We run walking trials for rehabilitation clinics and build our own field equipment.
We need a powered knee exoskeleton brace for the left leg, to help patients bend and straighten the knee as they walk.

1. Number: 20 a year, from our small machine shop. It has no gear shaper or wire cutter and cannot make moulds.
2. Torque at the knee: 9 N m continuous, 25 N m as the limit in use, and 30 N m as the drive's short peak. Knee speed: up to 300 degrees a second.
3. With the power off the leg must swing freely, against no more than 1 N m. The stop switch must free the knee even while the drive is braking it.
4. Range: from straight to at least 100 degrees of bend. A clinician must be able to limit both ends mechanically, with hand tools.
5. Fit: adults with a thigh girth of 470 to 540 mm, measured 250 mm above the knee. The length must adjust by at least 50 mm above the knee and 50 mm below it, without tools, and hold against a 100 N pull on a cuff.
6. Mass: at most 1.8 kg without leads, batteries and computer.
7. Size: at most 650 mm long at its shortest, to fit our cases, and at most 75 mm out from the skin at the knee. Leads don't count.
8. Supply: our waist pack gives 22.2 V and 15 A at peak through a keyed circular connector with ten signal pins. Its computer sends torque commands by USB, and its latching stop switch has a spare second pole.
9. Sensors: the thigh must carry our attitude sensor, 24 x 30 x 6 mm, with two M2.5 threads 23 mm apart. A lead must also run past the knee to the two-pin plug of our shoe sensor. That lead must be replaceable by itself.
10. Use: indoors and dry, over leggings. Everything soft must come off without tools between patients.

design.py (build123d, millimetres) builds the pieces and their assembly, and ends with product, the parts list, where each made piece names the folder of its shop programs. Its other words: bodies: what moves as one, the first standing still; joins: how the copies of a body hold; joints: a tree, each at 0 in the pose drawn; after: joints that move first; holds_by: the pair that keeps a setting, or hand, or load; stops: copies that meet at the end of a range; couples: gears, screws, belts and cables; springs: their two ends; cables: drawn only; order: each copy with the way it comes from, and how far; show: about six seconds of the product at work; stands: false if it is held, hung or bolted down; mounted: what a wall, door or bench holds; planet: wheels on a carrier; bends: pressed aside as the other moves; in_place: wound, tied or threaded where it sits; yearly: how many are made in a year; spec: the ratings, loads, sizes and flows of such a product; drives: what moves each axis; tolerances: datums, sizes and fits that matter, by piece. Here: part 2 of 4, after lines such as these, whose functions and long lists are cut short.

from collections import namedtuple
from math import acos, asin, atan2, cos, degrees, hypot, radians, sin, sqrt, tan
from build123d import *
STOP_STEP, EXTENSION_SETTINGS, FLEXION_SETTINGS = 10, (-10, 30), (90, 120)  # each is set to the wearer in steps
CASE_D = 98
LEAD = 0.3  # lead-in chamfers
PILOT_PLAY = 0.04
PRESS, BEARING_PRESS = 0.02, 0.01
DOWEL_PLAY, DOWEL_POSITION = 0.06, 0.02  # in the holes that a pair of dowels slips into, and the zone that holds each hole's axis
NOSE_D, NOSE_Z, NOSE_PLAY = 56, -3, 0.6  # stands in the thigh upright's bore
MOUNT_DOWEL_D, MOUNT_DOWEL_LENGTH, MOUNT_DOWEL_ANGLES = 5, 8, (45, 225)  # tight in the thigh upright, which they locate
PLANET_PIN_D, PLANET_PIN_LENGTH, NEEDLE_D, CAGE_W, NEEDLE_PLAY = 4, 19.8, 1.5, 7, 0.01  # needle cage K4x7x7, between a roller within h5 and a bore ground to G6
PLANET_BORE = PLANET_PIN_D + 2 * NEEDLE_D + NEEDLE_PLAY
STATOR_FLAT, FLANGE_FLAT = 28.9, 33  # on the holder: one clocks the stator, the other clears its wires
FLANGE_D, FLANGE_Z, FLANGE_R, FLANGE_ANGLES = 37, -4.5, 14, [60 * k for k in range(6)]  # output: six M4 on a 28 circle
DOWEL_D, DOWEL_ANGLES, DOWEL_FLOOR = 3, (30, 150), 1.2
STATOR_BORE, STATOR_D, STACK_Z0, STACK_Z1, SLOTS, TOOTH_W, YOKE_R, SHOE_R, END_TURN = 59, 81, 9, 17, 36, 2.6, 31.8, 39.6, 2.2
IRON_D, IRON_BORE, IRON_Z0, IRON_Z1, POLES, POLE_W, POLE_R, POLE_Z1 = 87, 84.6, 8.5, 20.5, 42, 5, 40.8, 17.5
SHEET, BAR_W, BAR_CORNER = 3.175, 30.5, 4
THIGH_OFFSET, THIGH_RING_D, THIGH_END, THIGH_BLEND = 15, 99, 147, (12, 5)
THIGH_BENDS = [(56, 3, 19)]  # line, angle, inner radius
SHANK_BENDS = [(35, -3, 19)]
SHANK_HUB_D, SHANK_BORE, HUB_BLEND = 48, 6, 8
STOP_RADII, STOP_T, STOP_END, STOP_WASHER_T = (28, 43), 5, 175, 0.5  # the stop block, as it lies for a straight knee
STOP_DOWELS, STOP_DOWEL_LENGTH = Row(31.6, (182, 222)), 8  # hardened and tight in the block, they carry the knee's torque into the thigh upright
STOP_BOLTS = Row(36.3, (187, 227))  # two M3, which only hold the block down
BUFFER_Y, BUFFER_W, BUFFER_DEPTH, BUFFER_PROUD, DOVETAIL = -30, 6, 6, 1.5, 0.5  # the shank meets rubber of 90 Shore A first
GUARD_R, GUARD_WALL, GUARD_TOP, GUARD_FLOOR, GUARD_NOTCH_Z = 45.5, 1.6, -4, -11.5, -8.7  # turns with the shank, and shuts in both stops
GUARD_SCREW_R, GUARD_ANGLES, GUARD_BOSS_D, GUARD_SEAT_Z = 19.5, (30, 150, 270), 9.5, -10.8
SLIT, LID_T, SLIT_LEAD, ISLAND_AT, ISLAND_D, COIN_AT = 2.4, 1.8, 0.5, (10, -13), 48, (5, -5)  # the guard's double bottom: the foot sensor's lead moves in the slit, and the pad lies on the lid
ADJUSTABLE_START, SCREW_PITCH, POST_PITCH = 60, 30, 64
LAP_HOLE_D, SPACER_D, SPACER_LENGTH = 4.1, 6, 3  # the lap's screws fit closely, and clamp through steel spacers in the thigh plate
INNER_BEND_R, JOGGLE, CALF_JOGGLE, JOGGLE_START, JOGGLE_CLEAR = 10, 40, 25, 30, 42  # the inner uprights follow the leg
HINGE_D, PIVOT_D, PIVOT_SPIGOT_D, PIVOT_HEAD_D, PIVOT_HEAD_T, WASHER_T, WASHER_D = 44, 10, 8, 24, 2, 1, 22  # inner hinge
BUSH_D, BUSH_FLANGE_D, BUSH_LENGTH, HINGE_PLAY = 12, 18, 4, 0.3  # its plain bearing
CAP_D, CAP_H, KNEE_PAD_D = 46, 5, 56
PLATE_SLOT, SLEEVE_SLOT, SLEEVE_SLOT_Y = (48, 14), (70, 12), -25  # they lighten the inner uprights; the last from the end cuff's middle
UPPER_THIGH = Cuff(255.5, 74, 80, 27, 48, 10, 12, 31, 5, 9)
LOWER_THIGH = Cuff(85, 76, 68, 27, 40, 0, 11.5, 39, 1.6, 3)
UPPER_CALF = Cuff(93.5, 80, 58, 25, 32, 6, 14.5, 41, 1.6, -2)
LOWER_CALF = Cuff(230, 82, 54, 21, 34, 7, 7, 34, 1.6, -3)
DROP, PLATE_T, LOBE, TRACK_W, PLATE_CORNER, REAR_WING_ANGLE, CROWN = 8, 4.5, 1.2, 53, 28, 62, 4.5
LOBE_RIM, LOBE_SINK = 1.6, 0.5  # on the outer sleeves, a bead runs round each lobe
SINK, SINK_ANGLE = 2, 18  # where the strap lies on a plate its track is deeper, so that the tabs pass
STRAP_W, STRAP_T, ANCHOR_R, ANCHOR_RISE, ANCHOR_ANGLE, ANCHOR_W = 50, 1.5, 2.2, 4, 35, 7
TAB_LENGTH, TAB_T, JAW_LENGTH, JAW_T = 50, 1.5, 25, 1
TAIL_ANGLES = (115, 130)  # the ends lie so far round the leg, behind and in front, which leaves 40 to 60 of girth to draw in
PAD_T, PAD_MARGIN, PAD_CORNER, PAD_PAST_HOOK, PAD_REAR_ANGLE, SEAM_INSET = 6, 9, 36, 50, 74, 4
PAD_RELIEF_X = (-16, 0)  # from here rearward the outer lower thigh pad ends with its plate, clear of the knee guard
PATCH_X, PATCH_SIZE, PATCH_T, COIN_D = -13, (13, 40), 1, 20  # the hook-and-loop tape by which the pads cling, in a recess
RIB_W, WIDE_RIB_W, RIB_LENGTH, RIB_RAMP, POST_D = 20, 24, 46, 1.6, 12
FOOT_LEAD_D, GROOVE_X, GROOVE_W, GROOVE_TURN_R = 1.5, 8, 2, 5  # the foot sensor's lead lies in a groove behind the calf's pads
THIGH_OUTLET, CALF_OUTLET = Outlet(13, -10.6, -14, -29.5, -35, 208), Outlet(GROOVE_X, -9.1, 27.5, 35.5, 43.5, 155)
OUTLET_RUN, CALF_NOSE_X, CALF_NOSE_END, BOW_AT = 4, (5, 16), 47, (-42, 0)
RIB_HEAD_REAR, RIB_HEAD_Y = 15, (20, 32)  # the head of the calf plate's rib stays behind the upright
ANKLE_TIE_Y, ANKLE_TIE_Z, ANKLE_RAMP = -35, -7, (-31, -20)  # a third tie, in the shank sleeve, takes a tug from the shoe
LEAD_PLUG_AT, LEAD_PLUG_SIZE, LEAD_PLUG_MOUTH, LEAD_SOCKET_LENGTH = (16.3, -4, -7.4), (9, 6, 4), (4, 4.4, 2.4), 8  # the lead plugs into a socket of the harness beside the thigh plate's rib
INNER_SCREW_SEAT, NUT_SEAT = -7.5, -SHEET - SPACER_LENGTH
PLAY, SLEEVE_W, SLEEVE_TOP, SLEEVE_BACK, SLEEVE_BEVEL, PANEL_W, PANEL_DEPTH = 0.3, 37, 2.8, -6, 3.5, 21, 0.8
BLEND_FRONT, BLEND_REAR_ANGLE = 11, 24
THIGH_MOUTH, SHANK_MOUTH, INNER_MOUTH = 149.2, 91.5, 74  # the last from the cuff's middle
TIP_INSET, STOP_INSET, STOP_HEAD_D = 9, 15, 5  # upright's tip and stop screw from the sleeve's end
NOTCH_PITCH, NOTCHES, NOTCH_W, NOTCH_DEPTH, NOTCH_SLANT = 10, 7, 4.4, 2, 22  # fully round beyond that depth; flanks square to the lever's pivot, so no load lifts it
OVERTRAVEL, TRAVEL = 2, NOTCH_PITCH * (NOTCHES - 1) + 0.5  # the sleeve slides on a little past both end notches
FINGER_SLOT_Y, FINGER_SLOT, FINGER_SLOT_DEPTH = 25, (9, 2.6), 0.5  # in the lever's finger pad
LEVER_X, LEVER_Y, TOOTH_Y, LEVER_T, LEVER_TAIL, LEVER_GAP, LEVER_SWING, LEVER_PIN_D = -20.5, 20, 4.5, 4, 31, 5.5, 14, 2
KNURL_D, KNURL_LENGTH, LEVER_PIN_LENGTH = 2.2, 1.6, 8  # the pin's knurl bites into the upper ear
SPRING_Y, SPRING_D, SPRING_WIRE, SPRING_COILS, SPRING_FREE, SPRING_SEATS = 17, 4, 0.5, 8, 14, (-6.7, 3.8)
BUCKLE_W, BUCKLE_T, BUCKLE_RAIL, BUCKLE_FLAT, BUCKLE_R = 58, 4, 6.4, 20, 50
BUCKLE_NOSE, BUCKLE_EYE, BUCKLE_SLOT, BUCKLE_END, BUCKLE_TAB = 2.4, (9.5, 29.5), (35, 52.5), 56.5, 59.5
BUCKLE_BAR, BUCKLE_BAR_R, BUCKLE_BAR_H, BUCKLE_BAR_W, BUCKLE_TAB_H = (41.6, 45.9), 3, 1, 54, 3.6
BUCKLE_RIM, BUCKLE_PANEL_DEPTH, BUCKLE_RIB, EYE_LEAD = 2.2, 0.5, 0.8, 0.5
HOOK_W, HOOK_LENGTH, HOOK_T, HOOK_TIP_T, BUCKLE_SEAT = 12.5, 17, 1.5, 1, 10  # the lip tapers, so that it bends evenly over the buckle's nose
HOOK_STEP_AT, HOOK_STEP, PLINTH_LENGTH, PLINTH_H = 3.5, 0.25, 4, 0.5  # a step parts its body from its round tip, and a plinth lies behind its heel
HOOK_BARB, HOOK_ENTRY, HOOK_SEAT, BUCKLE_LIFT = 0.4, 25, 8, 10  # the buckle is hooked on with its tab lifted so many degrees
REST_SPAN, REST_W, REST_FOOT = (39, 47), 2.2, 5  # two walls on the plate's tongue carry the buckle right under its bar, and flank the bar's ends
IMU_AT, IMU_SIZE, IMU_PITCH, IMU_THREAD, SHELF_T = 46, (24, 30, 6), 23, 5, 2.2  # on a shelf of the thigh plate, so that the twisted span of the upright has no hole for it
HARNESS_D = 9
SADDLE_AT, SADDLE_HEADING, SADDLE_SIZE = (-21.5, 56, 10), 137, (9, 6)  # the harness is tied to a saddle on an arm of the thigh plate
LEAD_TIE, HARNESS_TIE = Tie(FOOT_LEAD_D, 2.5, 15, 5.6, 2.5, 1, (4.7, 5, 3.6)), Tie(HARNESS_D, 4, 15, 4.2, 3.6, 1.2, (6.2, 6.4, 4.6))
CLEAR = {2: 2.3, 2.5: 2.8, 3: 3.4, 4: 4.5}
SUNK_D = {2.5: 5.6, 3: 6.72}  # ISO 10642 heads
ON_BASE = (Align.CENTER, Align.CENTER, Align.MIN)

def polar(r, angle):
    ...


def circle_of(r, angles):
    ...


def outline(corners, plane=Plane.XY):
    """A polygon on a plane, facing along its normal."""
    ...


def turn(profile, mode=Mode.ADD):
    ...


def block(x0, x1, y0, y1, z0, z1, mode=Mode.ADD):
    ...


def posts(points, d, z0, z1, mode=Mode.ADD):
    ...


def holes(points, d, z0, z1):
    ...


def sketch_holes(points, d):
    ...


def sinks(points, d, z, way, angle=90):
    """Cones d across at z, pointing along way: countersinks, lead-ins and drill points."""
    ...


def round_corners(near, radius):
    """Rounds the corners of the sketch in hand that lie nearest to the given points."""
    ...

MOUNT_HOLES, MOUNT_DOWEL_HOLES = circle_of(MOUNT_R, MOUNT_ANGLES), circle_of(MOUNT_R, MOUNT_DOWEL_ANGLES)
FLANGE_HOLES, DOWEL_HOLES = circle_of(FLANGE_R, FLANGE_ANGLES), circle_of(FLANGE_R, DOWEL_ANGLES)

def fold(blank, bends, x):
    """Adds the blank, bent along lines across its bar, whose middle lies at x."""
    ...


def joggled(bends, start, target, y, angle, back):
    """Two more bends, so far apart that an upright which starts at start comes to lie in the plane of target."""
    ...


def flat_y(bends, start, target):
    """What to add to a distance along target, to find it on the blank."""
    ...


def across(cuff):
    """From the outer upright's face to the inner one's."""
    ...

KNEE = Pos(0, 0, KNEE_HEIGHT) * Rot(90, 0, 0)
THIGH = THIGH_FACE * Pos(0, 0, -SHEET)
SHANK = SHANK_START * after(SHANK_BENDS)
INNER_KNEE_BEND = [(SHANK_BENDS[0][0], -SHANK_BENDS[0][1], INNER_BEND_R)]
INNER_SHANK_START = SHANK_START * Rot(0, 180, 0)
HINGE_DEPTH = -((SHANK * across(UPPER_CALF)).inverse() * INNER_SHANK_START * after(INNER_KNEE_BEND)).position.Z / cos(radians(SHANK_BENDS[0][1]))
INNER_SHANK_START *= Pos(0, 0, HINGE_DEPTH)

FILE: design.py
HINGE = KNEE * Rot(0, 180, 0) * Pos(0, 0, HINGE_DEPTH - FLANGE_Z + WASHER_T + SHEET)

INNER_CALF_Y = UPPER_CALF.at + flat_y(INNER_KNEE_BEND, INNER_SHANK_START, SHANK * across(UPPER_CALF))
INNER_SHANK_BENDS = joggled(INNER_KNEE_BEND, INNER_SHANK_START, SHANK * across(LOWER_CALF), INNER_CALF_Y + JOGGLE_CLEAR - 1.5, -CALF_JOGGLE, CALF_JOGGLE)
INNER_ANKLE_Y = LOWER_CALF.at + flat_y(INNER_SHANK_BENDS, INNER_SHANK_START, SHANK * across(LOWER_CALF))
INNER_THIGH_BENDS = joggled([], HINGE, THIGH * across(LOWER_THIGH), JOGGLE_START, JOGGLE, -JOGGLE - THIGH_BENDS[0][1])
INNER_THIGH_Y = LOWER_THIGH.at + flat_y(INNER_THIGH_BENDS, HINGE, THIGH * across(LOWER_THIGH))
INNER_THIGH_BENDS = joggled(INNER_THIGH_BENDS, HINGE, THIGH * across(UPPER_THIGH), INNER_THIGH_Y + JOGGLE_CLEAR, JOGGLE, -JOGGLE)
INNER_HIP_Y = UPPER_THIGH.at + flat_y(INNER_THIGH_BENDS, HINGE, THIGH * across(UPPER_THIGH))


def pair(x, y, pitch):
    return [(x, y - pitch / 2), (x, y + pitch / 2)]


def stop_hole(x, cuff, middle):
    return [(x, middle + cuff.high / 2 - STOP_INSET)]


def notch_places(x, mouth, front):
    """Where each notch cuts the bar's front edge, with X pointing into it."""
    return [Pos(x + front * BAR_W / 2, mouth + TOOTH_Y + k * NOTCH_PITCH) * Rot(0, 0, 90 + front * (90 - NOTCH_SLANT)) for k in range(NOTCHES)]


NOTCH_REACH = NOTCH_DEPTH / cos(radians(NOTCH_SLANT))


def slider_bar(x, start, cuff, middle, mouth, front, stock=0):
    """The bar on which a sleeve slides: rounded tip, notches in its front edge, and the tapped hole of the stop screw."""
    tip = middle + cuff.high / 2 - TIP_INSET
    with BuildSketch() as bar:
        with Locations((x, (start + tip) / 2)):
            Rectangle(BAR_W, tip - start)
        fillet(vertices().group_by(Axis.Y)[-1], BAR_CORNER)
        with Locations(*notch_places(x, mouth, front)):
            SlotCenterToCenter(2 * NOTCH_REACH, NOTCH_W - 2 * stock, mode=Mode.SUBTRACT)
        sketch_holes(stop_hole(x, cuff, middle), 2.5)
    return bar.sketch


def extension_stop(setting):
    return Rot(0, 0, setting) * Pos(0, 0, -SHEET - STOP_T / 2)


def flexion_stop(setting):
    """The same block, turned over."""
    return Rot(0, 0, setting + 180) * Pos(0, 0, -SHEET - STOP_T / 2) * Rot(180, 0, 0)


def stop_holes(place, row):
    return [tuple((place * Pos(x, y)).position)[:2] for x, y in circle_of(*row)]


def setting_holes(row):
    """The holes in the thigh upright's ring that take a row of both blocks, at each of their settings."""
    first, last = row.angles
    spans = (first + EXTENSION_SETTINGS[0], last + EXTENSION_SETTINGS[1]), (180 - last + FLEXION_SETTINGS[0], 180 - first + FLEXION_SETTINGS[1])
    return circle_of(row.r, [angle for start, end in spans for angle in range(start, end + 1, STOP_STEP)])


def thigh_blank():
    with BuildSketch() as blank:
        with Locations((-THIGH_OFFSET, THIGH_END / 2)):
            Rectangle(BAR_W, THIGH_END)
        Circle(THIGH_RING_D / 2)
        for side, radius in zip((-1, 1), THIGH_BLEND):
            x = side * BAR_W / 2 - THIGH_OFFSET
            round_corners([(x, sqrt(THIGH_RING_D ** 2 / 4 - x * x))], radius)
        sketch_holes([(0, 0)], NOSE_D + NOSE_PLAY)
        sketch_holes(MOUNT_HOLES, CLEAR[3])
        sketch_holes(MOUNT_DOWEL_HOLES, MOUNT_DOWEL_D - PRESS)
        sketch_holes(setting_holes(STOP_DOWELS), DOWEL_D + DOWEL_PLAY)
        sketch_holes(setting_holes(STOP_BOLTS), 3)
        sketch_holes(pair(-THIGH_OFFSET, LOWER_THIGH.at, SCREW_PITCH), LAP_HOLE_D)
    return blank.sketch


def make_thigh_upright():
    with BuildPart() as upright:
        fold(thigh_blank(), THIGH_BENDS, -THIGH_OFFSET)
        sinks(MOUNT_HOLES, SUNK_D[3], -SHEET, 1)
    return upright.part


def buffer_outline():
    face, half = -BAR_W / 2, BUFFER_W / 2
    side = [(face + BUFFER_PROUD, half), (face, half), (face - BUFFER_DEPTH, half + DOVETAIL)]
    return outline([(x, BUFFER_Y + y) for x, y in side] + [(x, BUFFER_Y - y) for x, y in side[::-1]])


def stop_blank():
    with BuildSketch() as blank:
        Circle(STOP_RADII[1])
        Circle(STOP_RADII[0], mode=Mode.SUBTRACT)
        add(outline([(-BAR_W / 2, -CASE_D), (-BAR_W / 2, -BAR_W / 2 * tan(radians(STOP_END))), polar(CASE_D, STOP_END)]), mode=Mode.INTERSECT)
        fillet(vertices(), 0.8)
        add(buffer_outline(), mode=Mode.SUBTRACT)
        sketch_holes(circle_of(*STOP_DOWELS), DOWEL_D - PRESS)
        sketch_holes(circle_of(*STOP_BOLTS), CLEAR[3])
    return blank.sketch


def make_stop_block():
    with BuildPart() as stop:
        extrude(stop_blank(), STOP_T / 2, both=True)
    return stop.part


def make_stop_buffer():
    with BuildPart() as buffer:
        extrude(buffer_outline(), STOP_T / 2, both=True)
    return buffer.part


GUARD_HOLES = circle_of(GUARD_SCREW_R, GUARD_ANGLES)
GUARD_BACK = GUARD_FLOOR - GUARD_WALL
LID_Z = GUARD_BACK - SLIT
GUARD_PAD_Z = LID_Z - LID_T


def make_knee_guard():
    with BuildPart() as guard:
        turn([(0, GUARD_BACK), (GUARD_R, GUARD_BACK, SLIT_LEAD), (GUARD_R, GUARD_TOP), (GUARD_R - GUARD_WALL, GUARD_TOP), (GUARD_R - GUARD_WALL, GUARD_FLOOR), (0, GUARD_FLOOR)])
        block(-BAR_W / 2 - PLAY, BAR_W / 2 + PLAY, 0, -CASE_D, GUARD_NOTCH_Z, GUARD_TOP, Mode.SUBTRACT)
        posts(GUARD_HOLES, GUARD_BOSS_D, GUARD_FLOOR, FLANGE_Z - SHEET)
        posts([ISLAND_AT], ISLAND_D, LID_Z, GUARD_BACK)
        turn([(0, GUARD_PAD_Z), (GUARD_R, GUARD_PAD_Z, LEAD), (GUARD_R, LID_Z, SLIT_LEAD), (0, LID_Z)])
        holes(GUARD_HOLES, CLEAR[3], GUARD_PAD_Z, GUARD_TOP)
        holes(GUARD_HOLES, 6.3, GUARD_PAD_Z, GUARD_SEAT_Z)
        holes([COIN_AT], COIN_D + 2 * PLAY, GUARD_PAD_Z, GUARD_PAD_Z + PATCH_T)
    return guard.part


def adjustable_blank(stock=0):
    with BuildSketch() as blank:
        add(slider_bar(0, ADJUSTABLE_START, UPPER_THIGH, UPPER_THIGH.at, THIGH_MOUTH, -1, stock))
        fillet(vertices().group_by(Axis.Y)[0], BAR_CORNER)
        sketch_holes(pair(0, LOWER_THIGH.at, SCREW_PITCH), LAP_HOLE_D)
    return blank.sketch


def make_adjustable_upright():
    with BuildPart() as upright:
        extrude(adjustable_blank(), SHEET, dir=(0, 0, -1))
    return upright.part


def hub_on_bar(d):
    Circle(d / 2)
    round_corners([(side * BAR_W / 2, sqrt(d * d - BAR_W * BAR_W) / 2) for side in (-1, 1)], HUB_BLEND)


SHANK_DOWEL_HOLES, SHANK_GUARD_HOLES = [[(-x, -y) for x, y in points] for points in (DOWEL_HOLES, GUARD_HOLES)]


def calf_screws(y):
    return [(0, y + k * SCREW_PITCH / 2) for k in (-1, 0, 1)]


def shank_blank(stock=0):
    with BuildSketch() as blank:
        add(slider_bar(0, 0, LOWER_CALF, LOWER_CALF.at, SHANK_MOUTH, 1, stock))
        hub_on_bar(SHANK_HUB_D)
        sketch_holes([(0, 0)], SHANK_BORE)
        sketch_holes(FLANGE_HOLES, CLEAR[4])
        sketch_holes(SHANK_DOWEL_HOLES, DOWEL_D + DOWEL_PLAY)
        sketch_holes(SHANK_GUARD_HOLES + calf_screws(UPPER_CALF.at), 3)
    return blank.sketch


def make_shank_upright():
    with BuildPart() as upright:
        fold(shank_blank(), SHANK_BENDS, 0)
    return upright.part


def lightening_slots(x, plate_y, sleeve_y):
    """One between the plate's two screws, and one beside the lock's notches."""
    for y, size in ((plate_y, PLATE_SLOT), (sleeve_y + SLEEVE_SLOT_Y, SLEEVE_SLOT)):
        with Locations((x, y)):
            SlotOverall(*size, rotation=90, mode=Mode.SUBTRACT)


def inner_thigh_blank():
    corner = (THIGH_OFFSET + BAR_W / 2, HINGE_D / 2 - 4)
    touch = polar(HINGE_D / 2, degrees(atan2(corner[1], corner[0]) - acos(HINGE_D / 2 / hypot(*corner))))
    with BuildSketch() as blank:
        add(slider_bar(THIGH_OFFSET, corner[1], UPPER_THIGH, INNER_HIP_Y, INNER_HIP_Y - INNER_MOUTH, 1))
        add(outline([(0, 0), touch, corner, (0, corner[1])]))
        Circle(HINGE_D / 2)
        round_corners([corner], 12)
        round_corners([(THIGH_OFFSET - BAR_W / 2, HINGE_D / 2)], 3)
        sketch_holes([(0, 0)], PIVOT_SPIGOT_D)
        sketch_holes(pair(THIGH_OFFSET, INNER_THIGH_Y, POST_PITCH), 3)
        lightening_slots(THIGH_OFFSET, INNER_THIGH_Y, INNER_HIP_Y)
    return blank.sketch


def make_inner_thigh_upright():
    with BuildPart() as upright:
        fold(inner_thigh_blank(), INNER_THIGH_BENDS, THIGH_OFFSET)
    return upright.part


def inner_shank_blank():
    with BuildSketch() as blank:
        add(slider_bar(0, 0, LOWER_CALF, INNER_ANKLE_Y, INNER_ANKLE_Y - INNER_MOUTH, -1))
        hub_on_bar(HINGE_D)
        sketch_holes([(0, 0)], BUSH_D)
        sketch_holes(pair(0, INNER_CALF_Y, POST_PITCH), 3)
        lightening_slots(0, INNER_CALF_Y, INNER_ANKLE_Y)
    return blank.sketch


def make_inner_shank_upright():
    with BuildPart() as upright:
        fold(inner_shank_blank(), INNER_SHANK_BENDS, 0)
    return upright.part


PIVOT_HEAD_Z = -2 * (SHEET + WASHER_T) - HINGE_PLAY
PIVOT_PROFILE = [(2, PIVOT_HEAD_Z - PIVOT_HEAD_T), (PIVOT_HEAD_D / 2, PIVOT_HEAD_Z - PIVOT_HEAD_T, 0.5), (PIVOT_HEAD_D / 2, PIVOT_HEAD_Z), (PIVOT_D / 2 - 0.03, PIVOT_HEAD_Z),
                 (PIVOT_D / 2 - 0.03, -SHEET), (PIVOT_SPIGOT_D / 2 + PRESS, -SHEET), (PIVOT_SPIGOT_D / 2 + PRESS, -0.1, LEAD), (2, -0.1)]


def make_hinge_pivot():
    with BuildPart() as pivot:
        turn(PIVOT_PROFILE)
    return pivot.part


def make_hinge_washer():
    with BuildPart() as washer:
        Cylinder(WASHER_D / 2, WASHER_T, align=ON_BASE)
        Hole(PIVOT_D / 2 + PLAY)
    return washer.part


def make_hinge_cap():
    with BuildPart() as cap:
        turn([(CLEAR[4] / 2, 0), (CAP_D / 2, 0), (CAP_D / 2, 2), (CAP_D / 2 - 3, CAP_H), (12, CAP_H), (9, CAP_H - 2), (CLEAR[4] / 2, CAP_H - 2)])
    return cap.part


def make_knee_pad():
    with BuildPart() as pad:
        Cylinder(KNEE_PAD_D / 2, PAD_T, align=ON_BASE)
    return pad.part


def front_at(cuff, along, h):
    """The point h over the track, so far along its front arc."""
    return -cuff.front - (cuff.radius + h) * sin(along / cuff.radius), -DROP - cuff.radius + (cuff.radius + h) * cos(along / cuff.radius)


def rear_at(cuff, angle, h):
    return cuff.rear + (cuff.corner + h) * sin(radians(angle)), -DROP - cuff.corner + (cuff.corner + h) * cos(radians(angle))


def band(cuff, h0, h1, wide):
    """What lies between two heights over the track, a quarter turn each way."""
    with BuildPart() as layer:
        with BuildSketch(Plane.XZ):
            with BuildLine():
                front = {h: [front_at(cuff, radians(a) * cuff.radius, h) for a in (0, 45, 90)] for h in (h0, h1)}
                rear = {h: [rear_at(cuff, a, h) for a in (0, 45, 90)] for h in (h0, h1)}
                for h in (h0, h1):
                    ThreePointArc(*front[h])
                    Line(front[h][0], rear[h][0])
                    ThreePointArc(*rear[h])
                Line(front[h0][2], front[h1][2])
                Line(rear[h0][2], rear[h1][2])
            make_face()
        extrude(amount=wide / 2, both=True)
    return layer.part


def sink_track(on_arc, ramp, start, end):
    """Deepens the strap's track along one of a plate's arcs, from a ramp."""
    with BuildSketch(Plane.XZ) as section:
        with BuildLine():
            for first, h in ((ramp, 0.1), (start, -SINK)):
                ThreePointArc(*[on_arc(a, h) for a in (first, (first + end) / 2, end)])
            Line(on_arc(ramp, 0.1), on_arc(start, -SINK))
            Line(on_arc(end, 0.1), on_arc(end, -SINK))
        make_face()
    extrude(section.sketch, STRAP_W / 2 + 0.6, both=True, mode=Mode.SUBTRACT)


def wing_corner(length, corner):
    return min(corner, length - 0.5)


def wing_blank(x, side, radius, ref, length, half, corner):
    """A wing's round-ended outline, as it lies on the radius ref, cut square through the arc that starts at x."""
    span, corner = length / ref, wing_corner(length, corner)
    quarter = [(length - corner + corner * sin(radians(a)), half - corner + corner * cos(radians(a))) for a in range(0, 91, 10)]
    wires = []
    for depth in ((radius - 12) * cos(span / 2), radius + 4):
        def at(s, y):
            u = depth * tan(s / ref - span / 2)
            return Vector(x + side * (depth * sin(span / 2) + u * cos(span / 2)), y, -DROP - radius + depth * cos(span / 2) - u * sin(span / 2))
        top, bottom = [at(s, y) for s, y in quarter], [at(s, -y) for s, y in quarter[::-1]]
        arcs = [Edge.make_spline(p, parameters=list(range(len(p)))) for p in (top, bottom)]
        wires.append(Wire([Edge.make_line(at(0, half), top[0]), arcs[0], Edge.make_line(top[-1], bottom[0]), arcs[1], Edge.make_line(bottom[-1], at(0, -half)), Edge.make_line(at(0, -half), at(0, half))]))
    return Solid.make_loft(wires, ruled=True)


def wrapped(cuff, h, front, rear, half, corner):
    """All that lies square over and under an outline which is laid on the track at the height h."""
    with BuildPart() as shape:
        block(-cuff.front, cuff.rear, -half, half, -DROP - 12, -DROP + 3)
        add(wing_blank(-cuff.front, -1, cuff.radius, cuff.radius + h, front, half, corner))
        add(wing_blank(cuff.rear, 1, cuff.corner, cuff.corner + h, rear, half, corner))
    return shape.part


def buckle_at(s, h):
    """The point h over the buckle's underside, s from the hook's tip."""
    bent = max(s - BUCKLE_FLAT, 0) / BUCKLE_R
    return -min(s, BUCKLE_FLAT) - (BUCKLE_R + h) * sin(bent), (BUCKLE_R + h) * cos(bent) - BUCKLE_R


def buckle_on(s, h):
    x, z = buckle_at(s, h)
    return Vector(x, 0, z)


def buckle_place(cuff):
    x, z = front_at(cuff, cuff.hook + BUCKLE_SEAT, cuff.rise)
    return Pos(x, 0, z) * Rot(0, cuff.tilt - degrees((cuff.hook + BUCKLE_SEAT) / cuff.radius), 0) * Pos(BUCKLE_SEAT, 0, 0)


def on_buckle(cuff, point):
    """From the buckle's section to the cuff's."""
    return tuple((buckle_place(cuff) * Pos(point[0], 0, point[1])).position)[::2]


def under_buckle(cuff, s):
    """How far along the front arc the track lies under that place of the buckle."""
    x, z = on_buckle(cuff, buckle_at(s, 0))
    return cuff.radius * atan2(-cuff.front - x, z + DROP + cuff.radius)


def round_bar(a, b, r, wide):
    """A bar for the strap, with its round edges about a and b."""
    with BuildSketch(Plane.XZ) as section:
        SlotCenterPoint(((a[0] + b[0]) / 2, (a[1] + b[1]) / 2), b, 2 * r)
    extrude(section.sketch, wide / 2, both=True)


def anchor_pegs(cuff):
    return [rear_at(cuff, ANCHOR_ANGLE + degrees(s / cuff.corner), ANCHOR_RISE) for s in (0, ANCHOR_W)]


def hook(cuff):
    under, post, base, barb = BUCKLE_T + PLAY, BUCKLE_EYE[0], -cuff.rise - 3, BUCKLE_T - HOOK_BARB
    apex, step = PLAY + (under - barb) / tan(radians(HOOK_ENTRY)), under + HOOK_TIP_T + (HOOK_T - HOOK_TIP_T) * HOOK_STEP_AT / post
    with BuildPart() as catch:
        extrude(outline([(-HOOK_LENGTH, base), (-HOOK_LENGTH, under + HOOK_T - 1), (1 - HOOK_LENGTH, under + HOOK_T), (-post, under + HOOK_T), (-HOOK_STEP_AT, step + HOOK_STEP), (-HOOK_STEP_AT, step),
                         (0, under + HOOK_TIP_T), (0, under + 0.15), (-apex, barb), (0.1 - BUCKLE_NOSE, under), (-post, under), (-post, 0), (-HOOK_SEAT, 0), (-3, -1.2), (-3, base)], Plane.XZ), HOOK_W / 2, both=True)
        with BuildSketch(Plane.XY.offset(base)):  # rounded at tip and heel
            with Locations((-HOOK_LENGTH / 2, 0)):
                Rectangle(HOOK_LENGTH + 0.2, HOOK_W + 0.2)
            for end, radius in ((-1, 5), (0, 2)):
                fillet(vertices().group_by(Axis.X)[end], radius)
        extrude(amount=under + 2 * HOOK_T - base, mode=Mode.INTERSECT)
        with BuildSketch(Plane.XY.offset(base)):
            with Locations((-HOOK_LENGTH, 0)):
                RectangleRounded(2 * PLINTH_LENGTH, HOOK_W - 1, 2)
        extrude(amount=PLINTH_H - base)
    return catch.part


def cuff_plate(cuff, outer, beaded=False):
    """Two curved wings with the strap's sunken track; the outer plates also have the buckle's hook, tongue and rests, and the strap's anchor bar."""
    rear, flank, tongue = radians(REAR_WING_ANGLE) * cuff.corner, BUCKLE_BAR_W / 2 + PLAY, under_buckle(cuff, REST_SPAN[1]) + 2
    with BuildPart() as plate:
        add(band(cuff, -PLATE_T, LOBE, cuff.high + 4))
        add(band(cuff, 0 if outer else -SINK, LOBE + 1, TRACK_W), mode=Mode.SUBTRACT)
        add(wrapped(cuff, 0, cuff.wing, rear, cuff.high / 2, PLATE_CORNER), mode=Mode.INTERSECT)
        if beaded:
            with BuildPart(mode=Mode.SUBTRACT):
                add(band(cuff, LOBE - LOBE_SINK, LOBE + 1, cuff.high))
                add(wrapped(cuff, 0, cuff.wing - LOBE_RIM, rear - LOBE_RIM, cuff.high / 2 - LOBE_RIM, PLATE_CORNER - LOBE_RIM), mode=Mode.INTERSECT)
                block(-CASE_D, CASE_D, -TRACK_W / 2 - LOBE_RIM, TRACK_W / 2 + LOBE_RIM, -CASE_D, 0, Mode.SUBTRACT)
        if outer:
            with BuildPart():  # the tongue under the buckle
                add(band(cuff, -PLATE_T, 0, cuff.high))
                add(wrapped(cuff, 0, tongue, 3, flank + REST_W + 0.2, 2), mode=Mode.INTERSECT)
            slot = under_buckle(cuff, BUCKLE_SLOT[0])
            sink_track(lambda along, h: front_at(cuff, along, h), slot - 4, slot, tongue + 1)
            sink_track(lambda angle, h: rear_at(cuff, angle, h), SINK_ANGLE, SINK_ANGLE + 6, 90)
            add(hook(cuff).moved(buckle_place(cuff)))
            seat = [on_buckle(cuff, buckle_at(s, 0)) for s in (REST_SPAN[0], sum(REST_SPAN) / 2, REST_SPAN[1])]
            ends = (ANCHOR_ANGLE - degrees(3 / cuff.corner), ANCHOR_ANGLE + degrees((ANCHOR_W + 2.2) / cuff.corner))
            cheek = [rear_at(cuff, a, h) for a, h in ((ends[0] - 10, -1), (ends[0], ANCHOR_RISE + ANCHOR_R + 0.4), (ends[1], ANCHOR_RISE + ANCHOR_R + 0.4), (ends[1], -SINK))]
            for side in (-1, 1):
                with BuildSketch(Plane.XZ.offset(side * (flank + REST_W / 2))):
                    with BuildLine():
                        ThreePointArc(*seat)
                        Polyline(seat[2], front_at(cuff, tongue - 2, -1), front_at(cuff, under_buckle(cuff, REST_SPAN[0]) - REST_FOOT, -1), seat[0])
                    make_face()
                extrude(amount=REST_W / 2, both=True)
                extrude(outline(cheek, Plane.XZ.offset(side * (STRAP_W / 2 + 2.4))), 1.6, both=True)
            round_bar(*anchor_pegs(cuff), ANCHOR_R, TRACK_W)
    return plate.part


PLATE_BACK = -DROP - PLATE_T
GROOVE_Z = PLATE_BACK + GROOVE_W / 2


def lead_groove(start, end, z=GROOVE_Z):
    block(GROOVE_X - GROOVE_W / 2, GROOVE_X + GROOVE_W / 2, start, end, -2 * DROP, z + GROOVE_W / 2, Mode.SUBTRACT)


def outlet_corners(outlet, start, run):
    x, y = polar(run, outlet.heading)
    return [(outlet.x, start), (outlet.x, outlet.corner), (outlet.x + x, outlet.corner + y)]


def lead_outlet(outlet, side):  # a groove that turns toward the front, open outward (1) or toward the leg (-1)
    with BuildSketch(Plane.XY.offset(outlet.z - side * GROOVE_W / 2)) as groove:
        with BuildLine():
            FilletPolyline(*outlet_corners(outlet, outlet.start, 3 * OUTLET_RUN), radius=GROOVE_TURN_R)
            offset(amount=GROOVE_W / 2)
        make_face()
    extrude(groove.sketch, DROP, dir=(0, 0, side), mode=Mode.SUBTRACT)


def tie_post(tie):
    return polar((tie.cable + tie.post) / 2, tie.angle)


def tie_seat(place, tie):  # a window with a post across it
    (x, z), room = tie_post(tie), tie.thick + PLAY
    with BuildSketch(Plane.XZ) as window:
        with Locations((-tie.cable / 2 - room, -tie.cable / 2 - room)):
            RectangleRounded(tie.cable / 2 + x + tie.post / 2 + 2 * room, 2 * DROP, 2, align=(Align.MIN, Align.MIN))
    extrude(window.sketch.moved(place), tie.window / 2, both=True, mode=Mode.SUBTRACT)
    with Locations(place * Pos(x, 0, z) * Rot(90, 0, 0)):
        Cylinder(tie.post / 2, tie.window + 1.5)


# each tie in its plate: X across its cable, Y along it, Z toward its head
THIGH_TIE, CALF_TIE = [Pos(outlet.x, outlet.tie, outlet.z) for outlet in (THIGH_OUTLET, CALF_OUTLET)]
ANKLE_TIE = Pos(GROOVE_X, ANKLE_TIE_Y, ANKLE_TIE_Z) * Rot(180, 0, 0)
SADDLE = Pos(*SADDLE_AT) * Rot(0, 0, SADDLE_HEADING)
SADDLE_TIE = SADDLE * Rot(0, 0, 90) * Rot(0, 90 + HARNESS_TIE.angle, 0)
IMU_HOLES = pair(0, IMU_AT, IMU_PITCH)


def patch_recess():
    with BuildSketch(Plane.XY.offset(-DROP - PLATE_T)) as recess:
        with Locations((PATCH_X, 0)):
            RectangleRounded(*[size + 2 * PLAY for size in PATCH_SIZE], 2 + PLAY)
    extrude(recess.sketch, PATCH_T, mode=Mode.SUBTRACT)


def rib(cuff, wide, foot):
    """A knee plate's seat on its upright, with a ramp over the root of the front wing."""
    section = [(wide / 2, foot), (wide / 2, -SHEET), (-wide / 2, -SHEET), (-wide / 2, RIB_RAMP - DROP), (1 - cuff.front, -DROP), (1 - cuff.front, foot)]
    extrude(outline(section, Plane.XZ), RIB_LENGTH / 2, both=True)


def sensor_shelf():  # with the harness's arm along its front
    side, start, end = IMU_SIZE[0] / 2 + PLAY, IMU_AT - IMU_SIZE[1] / 2 - PLAY, IMU_AT + IMU_SIZE[1] / 2 + PLAY
    with BuildSketch(Plane.XY.offset(PLATE_BACK)) as shelf:
        with Locations((-LOWER_THIGH.front, start)):
            RectangleRounded(LOWER_THIGH.front + side - PLAY, end - start, 2, align=(Align.MIN, Align.MIN))
    extrude(shelf.sketch, PLATE_T + LOBE)
    block(-side, side, start, end, PLATE_BACK + SHELF_T, 0, Mode.SUBTRACT)
    holes(IMU_HOLES, CLEAR[2.5], PLATE_BACK, -DROP)
    sinks(IMU_HOLES, SUNK_D[2.5], PLATE_BACK, 1)
    holes(IMU_HOLES, SUNK_D[2.5], -2 * DROP, PLATE_BACK)


def harness_saddle():
    with BuildPart() as saddle:
        block(-SADDLE_SIZE[0] / 2, SADDLE_SIZE[0] / 2, -SADDLE_SIZE[1] / 2, SADDLE_SIZE[1] / 2, -DROP - SADDLE_AT[2], -HARNESS_D / 2)
    add(saddle.part.moved(SADDLE))
    tie_seat(SADDLE_TIE, HARNESS_TIE)

def socket_seat():
    top, foot = LEAD_PLUG_AT[2] - LEAD_PLUG_SIZE[2] / 2, rear_at(LOWER_THIGH, ANCHOR_ANGLE - 5, -SINK - 1)
    section = [(WIDE_RIB_W / 2, PLATE_BACK), (WIDE_RIB_W / 2, top), (foot[0], top), foot]
    extrude(outline(section, Plane.XZ.offset(-LEAD_PLUG_AT[1] - LEAD_PLUG_SIZE[0])), LEAD_SOCKET_LENGTH, dir=(0, 1, 0))


def make_thigh_plate():
    screws = pair(0, 0, SCREW_PITCH)
    with BuildPart() as plate:
        add(cuff_plate(LOWER_THIGH, True))
        rib(LOWER_THIGH, WIDE_RIB_W, -DROP - PLATE_T + 0.5)
        patch_recess()
        holes(screws, SPACER_D + 0.4, -DROP, 0)
        holes(screws, 11.5, -2 * DROP, NUT_SEAT)
        sensor_shelf()
        harness_saddle()
        socket_seat()
        lead_outlet(THIGH_OUTLET, 1)
        tie_seat(THIGH_TIE, LEAD_TIE)
    return plate.part


def screwed_from_inside(screws):
    holes(screws, CLEAR[3], -DROP, 0)
    holes(screws, 7.6, -2 * DROP, INNER_SCREW_SEAT)


def make_calf_plate():
    with BuildPart() as plate:
        add(cuff_plate(UPPER_CALF, True))
        rib(UPPER_CALF, RIB_W, -DROP - 1)
        block(-RIB_W / 2, RIB_HEAD_REAR, *RIB_HEAD_Y, -DROP - 2, -SHEET)  # the rib's head bridges the lead's outlet at the rear wing's root
        patch_recess()
        screwed_from_inside(calf_screws(0))
        with BuildPart():  # a nose carries the foot sensor's lead up to the knee guard
            add(band(UPPER_CALF, -PLATE_T, LOBE, 2 * CALF_NOSE_END))
            block(*CALF_NOSE_X, CALF_OUTLET.tie, CALF_NOSE_END, -2 * DROP, 0, Mode.INTERSECT)
        lead_groove(-UPPER_CALF.high, CALF_OUTLET.tie)
        lead_outlet(CALF_OUTLET, -1)
        tie_seat(CALF_TIE, LEAD_TIE)
    return plate.part


def inner_plate(cuff):  # the strap passes between its two posts
    with BuildPart() as plate:
        add(cuff_plate(cuff, False))
        posts(pair(0, 0, POST_PITCH), POST_D - 1, -DROP - SINK - 1, -SHEET)
        screwed_from_inside(pair(0, 0, POST_PITCH))
        patch_recess()
    return plate.part


def make_inner_thigh_plate():
    return inner_plate(LOWER_THIGH)


def make_inner_calf_plate():
    return inner_plate(UPPER_CALF)


def sleeve(cuff, length, outer, rib_slot=0):
    """A slider with its end cuff plate; its mouth lies length before the cuff's middle."""
    mouth, end, side, middle, deep = -length, cuff.high / 2, SLEEVE_W / 2, -SHEET / 2, -DROP - PLATE_T + 0.5
    pivot, stop = mouth + LEVER_Y, cuff.high / 2 - STOP_INSET
    with BuildPart() as slider:
        section = [(-side, SLEEVE_BACK), (side, SLEEVE_BACK), (side, SLEEVE_TOP - 2), (side - SLEEVE_BEVEL, SLEEVE_TOP), (SLEEVE_BEVEL - side, SLEEVE_TOP), (-side, SLEEVE_TOP - 2)]
        extrude(outline(section, Plane.XZ.offset(length)), length + end - 0.5, dir=(0, 1, 0))
        for way in (-1, 1) if outer else ():  # the plate's two lobes sweep up to the sleeve
            with BuildSketch(Plane.XZ.offset(way * (TRACK_W / 2 + end - 1.5) / 2)):
                for x, toe in ((-side, front_at(cuff, BLEND_FRONT, LOBE - LOBE_SINK - 0.3)), (side, rear_at(cuff, BLEND_REAR_ANGLE, LOBE - LOBE_SINK - 0.3))):
                    with BuildLine():
                        SagittaArc((x, SLEEVE_TOP - 2), toe, -1.2 * x / side)
                        Polyline(toe, (0.95 * x, -DROP - 1.5), (0.95 * x, SLEEVE_TOP - 2), (x, SLEEVE_TOP - 2))
                    make_face()
            extrude(amount=(end - 1.5 - TRACK_W / 2) / 2, both=True)
        extrude(outline([(end - 6, SLEEVE_TOP), (end, SLEEVE_TOP), (end, SLEEVE_BACK + 2)], Plane.YZ), SLEEVE_W, both=True, mode=Mode.SUBTRACT)
        with BuildSketch(Plane.XY.offset(SLEEVE_BACK)):  # the lever's ears, and the finger rest across from them
            add(outline([(1 - side, mouth), (-side - 2, mouth), (-side - 6.5, pivot - 10), (-side - 6.5, pivot + 5), (1 - side, pivot + 11)]))
        extrude(amount=SLEEVE_TOP - SLEEVE_BACK - 0.05)
        extrude(outline([(side - 1, mouth + 2), (side + 4, mouth + 14), (side + 4, mouth + 28), (side - 1, mouth + 44)], Plane.XY.offset(SLEEVE_BACK)), 6)
        add(cuff_plate(cuff, outer, beaded=outer))
        if outer:
            block(-side, side, 0.5 - end, end - 0.5, deep, SLEEVE_BACK)
            block(-side - 0.5, -side - 4.5, -TRACK_W / 2 + 0.5, TRACK_W / 2 - 0.5, -2 * DROP, 0, Mode.SUBTRACT)
            with BuildSketch(Plane.XY.offset(-2.5)):  # the slotted guard over the strap's anchor
                with Locations((side, 0)):
                    RectangleRounded(15, STRAP_W, 4)
                with Locations((side + 3, 0)):
                    SlotOverall(28, 2.6, rotation=90, mode=Mode.SUBTRACT)
            extrude(amount=3)
        else:  # the strap passes under the sleeve
            for way in (-1, 1):
                block(-side, side, way * TRACK_W / 2, way * (end - 0.5), deep, SLEEVE_BACK)
        block(-BAR_W / 2 - PLAY, BAR_W / 2 + PLAY, mouth, end - TIP_INSET + OVERTRAVEL + 0.4, -SHEET - PLAY, PLAY, Mode.SUBTRACT)
        with BuildPart(mode=Mode.SUBTRACT):  # lead-in at the mouth
            for y, more in ((mouth, 0.6), (mouth + 0.6, 0)):
                with BuildSketch(Plane.XZ.offset(-y)):
                    with Locations((0, middle)):
                        Rectangle(BAR_W + 2 * (PLAY + more), SHEET + 2 * (PLAY + more))
            loft()
        with BuildPart(mode=Mode.SUBTRACT):  # the sunken panel
            for z, more in ((SLEEVE_TOP - PANEL_DEPTH, -1), (SLEEVE_TOP + 0.01, 0)):
                with BuildSketch(Plane.XY.offset(z)):
                    with Locations((0, mouth)):
                        RectangleRounded(PANEL_W + 2 * more, 2 * (length - end + 2 * more), 8 + more)
            loft()
        block(-2 * side, NOTCH_DEPTH + 0.5 - BAR_W / 2, mouth, pivot + 6, middle - LEVER_T / 2 - 0.25, middle + LEVER_T / 2 + 0.25, Mode.SUBTRACT)
        block(-2 * side, -side, pivot, pivot + 12, middle - LEVER_T / 2 - 0.25, middle + LEVER_T / 2 + 0.25, Mode.SUBTRACT)
        holes([(LEVER_X, pivot)], LEVER_PIN_D, SLEEVE_BACK, SLEEVE_TOP)
        with Locations(Pos(LEVER_X + SPRING_SEATS[1], pivot + SPRING_Y, middle) * Rot(0, -90, 0)):
            Cylinder(SPRING_D / 2 + PLAY, 3, align=ON_BASE, mode=Mode.SUBTRACT)
        with BuildSketch(Plane.XY.offset(middle)):  # the stop screw's slot, and the way for the calf plate's rib
            with Locations((0, stop - (TRAVEL - OVERTRAVEL) / 2)):
                SlotCenterToCenter(TRAVEL + OVERTRAVEL - 2 * PLAY, STOP_HEAD_D + 2 * PLAY, rotation=90)
            if rib_slot:
                with Locations((0, mouth)):
                    Rectangle(RIB_W + 1, 2 * rib_slot)
        extrude(amount=-2 * DROP, mode=Mode.SUBTRACT)
        patch_recess()
    return slider.part


def other_hand(part):
    with BuildPart() as mirrored:
        add(part)
        mirror(about=Plane.XZ, mode=Mode.REPLACE)
    return mirrored.part


def make_thigh_sleeve():
    return sleeve(UPPER_THIGH, UPPER_THIGH.at - THIGH_MOUTH, True)


def make_shank_sleeve():
    with BuildPart() as slider:
        add(other_hand(sleeve(LOWER_CALF, LOWER_CALF.at - SHANK_MOUTH, True, UPPER_CALF.at + RIB_LENGTH / 2 + OVERTRAVEL + 0.5 - SHANK_MOUTH)))
        lead_groove(-LOWER_CALF.high, LOWER_CALF.high)
        lead_groove(-LOWER_CALF.high, ANKLE_RAMP[1], ANKLE_TIE_Z)
        tie_seat(ANKLE_TIE, LEAD_TIE)
    return slider.part


def make_inner_thigh_sleeve():
    return other_hand(sleeve(UPPER_THIGH, INNER_MOUTH, False))


def make_inner_shank_sleeve():
    return sleeve(LOWER_CALF, INNER_MOUTH, False)


def make_lock_lever():
    edge, lean, tail = -BAR_W / 2 - LEVER_X, tan(radians(NOTCH_SLANT)), -SLEEVE_W / 2 - LEVER_X - LEVER_GAP
    tooth = [(edge + deep, TOOTH_Y - LEVER_Y + deep * lean + side * (NOTCH_W / 2 - 0.1)) for deep, side in ((0, -1), (NOTCH_DEPTH, -1), (NOTCH_DEPTH, 1), (0, 1))]
    with BuildPart() as lever:
        extrude(outline([(edge, 1 - LEVER_Y), *tooth, (edge, -11), (3, -2), (3, 2), (tail, 9), (tail, 14), (tail - 4, 14), (tail - 4, -2), (tail - 2.5, -13), (-2, 1 - LEVER_Y)]), LEVER_T / 2, both=True)
        with BuildSketch(Plane.YZ.offset(tail)):  # the finger pad
            with Locations(((11 + LEVER_TAIL) / 2, 0)):
                RectangleRounded(LEVER_TAIL - 11, 7.6, 2)
        extrude(amount=-4.5)
        chamfer(faces().sort_by(Axis.X)[0].edges(), 0.4)
        with BuildSketch(Plane.YZ.offset(tail - 4.5)):
            with Locations((FINGER_SLOT_Y, 0)):
                SlotOverall(*FINGER_SLOT)
        extrude(amount=FINGER_SLOT_DEPTH, mode=Mode.SUBTRACT)
        with Locations(Rot(0, 0, LEVER_SWING)):  # pressed home, this face lies on the sleeve
            block(tail + LEVER_GAP, 10, SPRING_Y, 2 * LEVER_TAIL, -LEVER_T, LEVER_T, Mode.SUBTRACT)
        Hole(LEVER_PIN_D / 2 + 0.15)
        with Locations(Pos(SPRING_SEATS[0], SPRING_Y, 0) * Rot(0, 90, 0)):
            Cylinder(SPRING_D / 2 + PLAY, 4, align=ON_BASE, mode=Mode.SUBTRACT)
    return lever.part


def make_lever_spring():
    with BuildPart() as spring:
        Cylinder(SPRING_D / 2, SPRING_SEATS[1] - SPRING_SEATS[0], align=ON_BASE)
        Hole(SPRING_D / 2 - SPRING_WIRE)
    return spring.part


BUCKLE_PEGS = [buckle_at(s, BUCKLE_BAR_H) for s in BUCKLE_BAR]


def make_buckle():
    far, half, shoulder, step = BUCKLE_TAB + 4, BUCKLE_W / 2, -buckle_at(30, 0)[0], (BUCKLE_EYE[1] + 1.5, BUCKLE_SLOT[0] - 2)
    end, tab, eye = buckle_at(BUCKLE_END, 3)[0], buckle_at(BUCKLE_TAB, BUCKLE_RAIL)[0], HOOK_W / 2 + 1.5
    arc = lambda s0, s1, h: ThreePointArc(*[buckle_at(s, h) for s in (s0, (s0 + s1) / 2, s1)])
    with BuildPart() as buckle:
        with BuildSketch(Plane.XZ):
            with BuildLine():
                Polyline(*[buckle_at(s, h) for s, h in ((BUCKLE_FLAT, 0), (0, 0), (0, BUCKLE_T), (BUCKLE_FLAT, BUCKLE_T))])
                arc(BUCKLE_FLAT, step[0], BUCKLE_T)
                Line(buckle_at(step[0], BUCKLE_T), buckle_at(step[1], BUCKLE_RAIL))
                arc(step[1], far, BUCKLE_RAIL)
                Line(buckle_at(far, BUCKLE_RAIL), buckle_at(far, 0))
                arc(BUCKLE_FLAT, far, 0)
            make_face()
        extrude(amount=half + 1, both=True)
        with BuildSketch(Plane.XY.offset(-25)):  # round nose, bowed finger tab and the eye for the hook
            with Locations((-shoulder, 0)):
                Ellipse(shoulder - BUCKLE_NOSE, half)
                Rectangle(2 * shoulder, 2 * BUCKLE_W, align=(Align.MIN, Align.CENTER), mode=Mode.INTERSECT)
            with BuildLine():
                Polyline((end, 18), (end, half), (-shoulder, half), (-shoulder, -half), (end, -half), (end, -18))
                ThreePointArc((end, -18), (tab, 0), (end, 18))
            make_face()
            round_corners([(end, half), (end, -half)], 3)
            with Locations((-sum(BUCKLE_EYE) / 2, 0)):
                Rectangle(BUCKLE_EYE[1] - BUCKLE_EYE[0], 2 * eye, mode=Mode.SUBTRACT)
            for s, radius in zip(BUCKLE_EYE, (1.4, 5)):
                round_corners([(-s, eye), (-s, -eye)], radius)
        extrude(amount=35, mode=Mode.INTERSECT)
        with BuildSketch(Plane.XY.offset(BUCKLE_T - BUCKLE_PANEL_DEPTH)):  # a sunken panel on each side of the eye
            with Locations((-shoulder, 0)):
                Ellipse(shoulder - BUCKLE_NOSE - BUCKLE_RIM, half - BUCKLE_RIM)
                Rectangle(2 * (shoulder - BUCKLE_FLAT - 1), BUCKLE_W, mode=Mode.SUBTRACT)
                Rectangle(2 * shoulder, BUCKLE_W, align=(Align.MAX, Align.CENTER), mode=Mode.SUBTRACT)
                Rectangle(4 * shoulder, 2 * (eye + BUCKLE_RIM), mode=Mode.SUBTRACT)
            fillet(vertices(), 1.5)
        extrude(amount=2, mode=Mode.SUBTRACT)
        with BuildSketch(Plane(buckle_on(BUCKLE_END, BUCKLE_RAIL - 0.7), x_dir=(0, 1, 0), z_dir=buckle_on(BUCKLE_END, 1) - buckle_on(BUCKLE_END, 0))):  # the finger's hollow, with a rib along it
            Ellipse(12, 1.6)
            SlotOverall(16, BUCKLE_RIB, mode=Mode.SUBTRACT)
        extrude(amount=2, mode=Mode.SUBTRACT)
        way = [(BUCKLE_SLOT[0], -3), (BUCKLE_SLOT[0], 9), (BUCKLE_SLOT[1], 9), (BUCKLE_SLOT[1], BUCKLE_TAB_H), (far, BUCKLE_TAB_H), (far, -4)]
        extrude(outline([buckle_at(s, h) for s, h in way], Plane.XZ), STRAP_W / 2 + 0.5, both=True, mode=Mode.SUBTRACT)
        lead_in = [(BUCKLE_EYE[0] - 2 * EYE_LEAD, BUCKLE_T), (BUCKLE_EYE[0] + 2 * EYE_LEAD, BUCKLE_T), (BUCKLE_EYE[0] + 2 * EYE_LEAD, BUCKLE_T - 2 * EYE_LEAD)]
        extrude(outline([buckle_at(s, h) for s, h in lead_in], Plane.XZ), eye - 1, both=True, mode=Mode.SUBTRACT)
        round_bar(*BUCKLE_PEGS, BUCKLE_BAR_R, BUCKLE_BAR_W)
    return buckle.part


def strap_run(a, b):
    """Heading and length of the strap's straight run from one circle to the next."""
    length = sqrt((b[0] - a[0]) ** 2 + (b[1] - a[1]) ** 2 - (b[2] - a[2]) ** 2)
    return degrees(atan2(b[1] - a[1], b[0] - a[0]) - atan2(b[2] - a[2], length)), length


def strap_pegs(cuff):
    """The circles (x, z, radius to the strap's middle; negative turns clockwise) round which the strap runs, from its tail behind to its tail in front."""
    h, ply, middle, crown = STRAP_T / 2 - SINK, STRAP_T + TAB_T, -DROP - cuff.radius, 1.3 * cuff.corner
    front = (-cuff.front, middle, cuff.radius + h)
    behind = [(cuff.rear, -DROP - cuff.corner, cuff.corner + h), (cuff.rear + cuff.corner + CROWN - crown, middle, crown + h), (cuff.rear, middle - cuff.radius + cuff.corner, cuff.corner + h)]
    anchor = [(*peg, ANCHOR_R + STRAP_T / 2) for peg in anchor_pegs(cuff)]
    bar = [(*on_buckle(cuff, peg), BUCKLE_BAR_R + STRAP_T / 2) for peg in BUCKLE_PEGS]
    corner, back, inner, ahead = [(x, z, r + ply) for x, z, r in (*behind, front)]
    touched = [corner] * ((strap_run(corner, anchor[1])[0] - strap_run(back, corner)[0]) % 360 < 180)

    def end(peg, angle):
        x, z = polar(hypot(peg[2], 2 * STRAP_T), 90 - angle)
        return peg[0] + x, peg[1] + z, 0
    return [end(inner, TAIL_ANGLES[0]), inner, back, *touched, *anchor[::-1], *[(x, z, -r) for x, z, r in (*behind, front)], *bar, ahead, end(ahead, -TAIL_ANGLES[1])]


def strap_at(peg, heading, left):
    return peg[0] + (peg[2] - left) * sin(radians(heading)), peg[1] - (peg[2] - left) * cos(radians(heading))


Stretch = namedtuple("Stretch", "start end peg heading turn")  # start, end: along the strap; a straight run has no turn


def strap_stretches(cuff):
    pegs, stretches, s = strap_pegs(cuff), [], 0
    runs = [strap_run(a, b) for a, b in zip(pegs, pegs[1:])]
    for peg, (before, _), (heading, run) in zip(pegs, [runs[0], *runs], runs):
        angle = (heading - before) % 360 if peg[2] > 0 else -((before - heading) % 360)
        bent = s + radians(angle) * peg[2]
        stretches += [Stretch(s, bent, peg, before, angle)] * bool(angle) + [Stretch(bent, bent + run, peg, heading, 0)]
        s = bent + run
    return stretches


def on_strap(stretch, s, left):
    if stretch.turn:
        return strap_at(stretch.peg, stretch.heading + degrees((s - stretch.start) / stretch.peg[2]), left)
    (x, z), (dx, dz) = strap_at(stretch.peg, stretch.heading, left), polar(s - stretch.start, stretch.heading)
    return x + dx, z + dz


def webbing(cuff, start, end, sides):
    """What follows the strap from start to end, between two distances to the left of its middle."""
    spans = [(part, max(start, part.start), min(end, part.end)) for part in strap_stretches(cuff) if part.start < end and part.end > start]
    with BuildPart() as tape:
        with BuildSketch(Plane.XZ):
            with BuildLine():
                for left in sides:
                    for part, a, b in spans:
                        first, middle, last = [on_strap(part, s, left) for s in (a, (a + b) / 2, b)]
                        ThreePointArc(first, middle, last) if part.turn else Line(first, last)
                for part, s in ((spans[0][0], start), (spans[-1][0], end)):
                    Line(*[on_strap(part, s, left) for left in sides])
            make_face()
        extrude(amount=STRAP_W / 2, both=True)
    return tape.part


def strap(cuff):
    return webbing(cuff, 0, strap_stretches(cuff)[-1].end, (-STRAP_T / 2, STRAP_T / 2))


def hook_tab(cuff, in_front):  # its jaws shut on one of the strap's ends; the long one also has hooks on its back, for the strap under it
    tail = strap_stretches(cuff)[-1 if in_front else 0]
    end, inward = (tail.end, -1) if in_front else (tail.start, 1)
    under, over = STRAP_T / 2 + TAB_T, -STRAP_T / 2 - JAW_T
    with BuildPart() as tab:
        for length, sides in ((TAB_LENGTH, (STRAP_T / 2, under)), (JAW_LENGTH, (over, -STRAP_T / 2))):
            add(webbing(cuff, *sorted((end, end + inward * length)), sides))
        root = [on_strap(tail, end - inward * past, left) for past, left in ((0, under), (JAW_T, under), (JAW_T, over), (0, over))]
        extrude(outline(root, Plane.XZ), STRAP_W / 2, both=True)
    return tab.part


def make_upper_thigh_strap():
    return strap(UPPER_THIGH)


def make_lower_thigh_strap():
    return strap(LOWER_THIGH)


def make_upper_calf_strap():
    return strap(UPPER_CALF)


def make_lower_calf_strap():
    return strap(LOWER_CALF)


PAD_MIDDLE = -PLATE_T - PAD_T / 2


def pad_sizes(cuff, inset=0):
    """Front and rear length, half height and corner of a pad's blank."""
    return ((cuff.hook + PAD_PAST_HOOK) * (1 + PAD_MIDDLE / cuff.radius) - inset, radians(PAD_REAR_ANGLE) * (cuff.corner + PAD_MIDDLE) - inset, cuff.high / 2 + PAD_MARGIN - inset, PAD_CORNER - inset)


def pad(cuff):
    with BuildPart() as cushion:
        add(band(cuff, -PLATE_T - PAD_T, -PLATE_T, cuff.high + 4 * PAD_MARGIN))
        add(wrapped(cuff, PAD_MIDDLE, *pad_sizes(cuff)), mode=Mode.INTERSECT)
        with BuildPart(mode=Mode.SUBTRACT):  # the seam of its bound edge
            add(band(cuff, -PLATE_T - 0.25, 0, cuff.high + 4 * PAD_MARGIN))
            add(wrapped(cuff, PAD_MIDDLE, *pad_sizes(cuff, SEAM_INSET - 0.25)), mode=Mode.INTERSECT)
            add(wrapped(cuff, PAD_MIDDLE, *pad_sizes(cuff, SEAM_INSET + 0.25)), mode=Mode.SUBTRACT)
    return cushion.part


def make_upper_thigh_pad():
    return pad(UPPER_THIGH)


PAD_RELIEF = [(PAD_RELIEF_X[0], -LOWER_THIGH.high / 2 - PAD_MARGIN - 1), (PAD_RELIEF_X[1], -LOWER_THIGH.high / 2), (CASE_D, -LOWER_THIGH.high / 2), (CASE_D, -LOWER_THIGH.high / 2 - PAD_MARGIN - 1)]


def make_lower_thigh_pad():
    with BuildPart() as cushion:
        add(pad(LOWER_THIGH))
        extrude(outline(PAD_RELIEF), -CASE_D, mode=Mode.SUBTRACT)
    return cushion.part


def make_inner_thigh_pad():
    return pad(LOWER_THIGH)


def make_upper_calf_pad():
    return pad(UPPER_CALF)


def make_lower_calf_pad():
    return pad(LOWER_CALF)


# ================================================================ bought pieces
def screw(d, length, head, key, top):
    """A screw with the given head (r, z) and a hexagon socket, or a cross recess if key is 0."""
    with BuildPart() as bolt:
        turn([(0, -length), (d / 2, -length, 0.1 * d), *head, (0, top)])
        with BuildSketch(Plane.XY.offset(top)):
            if key:
                RegularPolygon(key / 2, 6, major_radius=False)
            else:
                Rectangle(d, 0.25 * d)
                Rectangle(0.25 * d, d)
        extrude(amount=-0.4 * d, mode=Mode.SUBTRACT)
    return bolt.part


def button_screw(d, length):  # ISO 7380
    r, high, key = {2.5: (2.35, 1.4, 1.5), 3: (2.85, 1.65, 2), 4: (3.8, 2.2, 2.5)}[d]
    return screw(d, length, [(d / 2, 0), (r, 0), (r, 0.15 * high), (0.9 * r, 0.42 * high), (0.7 * r, 0.75 * high), (0.42 * r, high)], key, high)


def sunk_screw(d, length):  # ISO 10642
    return screw(d, length, [(d / 2, (d - SUNK_D[d]) / 2), (SUNK_D[d] / 2, 0)], {2.5: 1.5, 3: 2}[d], 0)


def pan_screw(d, length):  # ISO 7045
    high = {2: 1.6, 2.5: 2.1}[d]
    return screw(d, length, [(d / 2, 0), (d, 0), (d, 0.45 * high), (0.85 * d, 0.78 * high), (0.6 * d, high)], 0, high)


def cap_screw(d, length):  # ISO 4762
    return screw(d, length, [(d / 2, 0), (0.95 * d, 0), (0.95 * d, d, 0.15)], 0.75 * d, d)


def dowel(d, length):
    with BuildPart() as pin:
        turn([(0, 0), (d / 2, 0, 0.1 * d), (d / 2, length, 0.1 * d), (0, length)])
    return pin.part


def ring(bore, outside, width, edge=0):
    with BuildPart() as part:
        turn([(r, z, edge) if edge else (r, z) for r, z in ((bore / 2, 0), (outside / 2, 0), (outside / 2, width), (bore / 2, width))])
    return part.part


def inner_ring(bore, outside, width):
    return ring(bore, bore + 0.32 * (outside - bore), width, 0.2)


def outer_ring(bore, outside, width):
    """With its balls and shields, which lie back from both faces."""
    lip, reach = (outside - 0.32 * (outside - bore)) / 2, (bore + 0.32 * (outside - bore)) / 2 + 0.04
    with BuildPart() as part:
        turn([(reach, 0.3), (lip, 0.3), (lip, 0), (outside / 2, 0, 0.2), (outside / 2, width, 0.2), (lip, width), (lip, width - 0.3), (reach, width - 0.3)])
    return part.part


def make_hinge_bush():
    with BuildPart() as bush:
        turn([(PIVOT_D / 2, 0), (BUSH_FLANGE_D / 2, 0), (BUSH_FLANGE_D / 2, WASHER_T), (BUSH_D / 2 + PRESS, WASHER_T), (BUSH_D / 2 + PRESS, BUSH_LENGTH, LEAD), (PIVOT_D / 2, BUSH_LENGTH)])
    return bush.part


def make_nut():  # ISO 4032 M4
    with BuildPart() as nut:
        with BuildSketch():
            RegularPolygon(3.5, 6, major_radius=False)
        extrude(amount=3.2)
        turn([(2, 0), (4.1, 0, 0.6), (4.1, 3.2, 0.6), (2, 3.2)], Mode.INTERSECT)
    return nut.part


def make_needle_cage():
    with BuildPart() as cage:
        add(ring(PLANET_PIN_D + 0.6, PLANET_BORE - 0.6, CAGE_W))
        posts(circle_of((PLANET_PIN_D + PLANET_BORE) / 4, range(0, 360, 45)), NEEDLE_D, 0.7, CAGE_W - 0.7)
    return cage.part


def make_lever_pin():
    with BuildPart() as pin:
        turn([(0, -LEVER_PIN_LENGTH), (LEVER_PIN_D / 2, -LEVER_PIN_LENGTH, 0.2), (LEVER_PIN_D / 2, 0, 0.2), (0, 0)])
        posts(circle_of(KNURL_D / 2 - 0.15, range(0, 360, 36)), 0.3, -KNURL_LENGTH, -0.3)
    return pin.part


def make_stator_stack():
    with BuildPart() as stack:
        with BuildSketch(Plane.XY.offset(STACK_Z0)):
            Circle(STATOR_D / 2)
            Circle(SHOE_R, mode=Mode.SUBTRACT)
            with PolarLocations(SHOE_R, SLOTS, 180 / SLOTS):
                Rectangle(3, 1.6, mode=Mode.SUBTRACT)
            with PolarLocations((YOKE_R + SHOE_R) / 2, SLOTS):
                Rectangle(SHOE_R - YOKE_R + 0.6, TOOTH_W)
            Circle(YOKE_R)
            Circle(STATOR_BORE / 2, mode=Mode.SUBTRACT)
            with Locations((0, -STATOR_FLAT - PILOT_PLAY)):
                Rectangle(14, 1, align=(Align.CENTER, Align.MAX))
        extrude(amount=STACK_Z1 - STACK_Z0)
    return stack.part


def make_stator_windings():
    with BuildPart() as coil:
        with BuildSketch(Plane.YZ.offset(YOKE_R + 0.3)):
            with Locations((0, (STACK_Z0 + STACK_Z1) / 2)):
                RectangleRounded(5.8, STACK_Z1 - STACK_Z0 + 2 * END_TURN, 2.2)
                Rectangle(TOOTH_W, STACK_Z1 - STACK_Z0, mode=Mode.SUBTRACT)
        extrude(amount=SHOE_R - YOKE_R - 0.5)
    with BuildPart() as windings:
        with PolarLocations(0, SLOTS):
            add(coil.part)
    return windings.part


def make_magnet_ring():
    with BuildPart() as rotor:
        with BuildSketch(Plane.XY.offset(IRON_Z0)):
            with PolarLocations(POLE_R + 1, POLES):
                Rectangle(2, POLE_W)
        extrude(amount=POLE_Z1 - IRON_Z0)
        turn([(IRON_BORE / 2, IRON_Z0), (IRON_D / 2, IRON_Z0), (IRON_D / 2, IRON_Z1), (IRON_BORE / 2, IRON_Z1)])
    return rotor.part


def slab(long, wide, high, corner, pocket=None):
    """A connector's body along +X from the origin; pocket (depth, wide, high) opens its far end."""
    with BuildPart() as body:
        with BuildSketch(Plane.YZ):
            RectangleRounded(wide, high, corner)
        extrude(amount=long)
        if pocket:
            block(long - pocket[0], long, -pocket[1] / 2, pocket[1] / 2, -pocket[2] / 2, pocket[2] / 2, Mode.SUBTRACT)
    return body.part
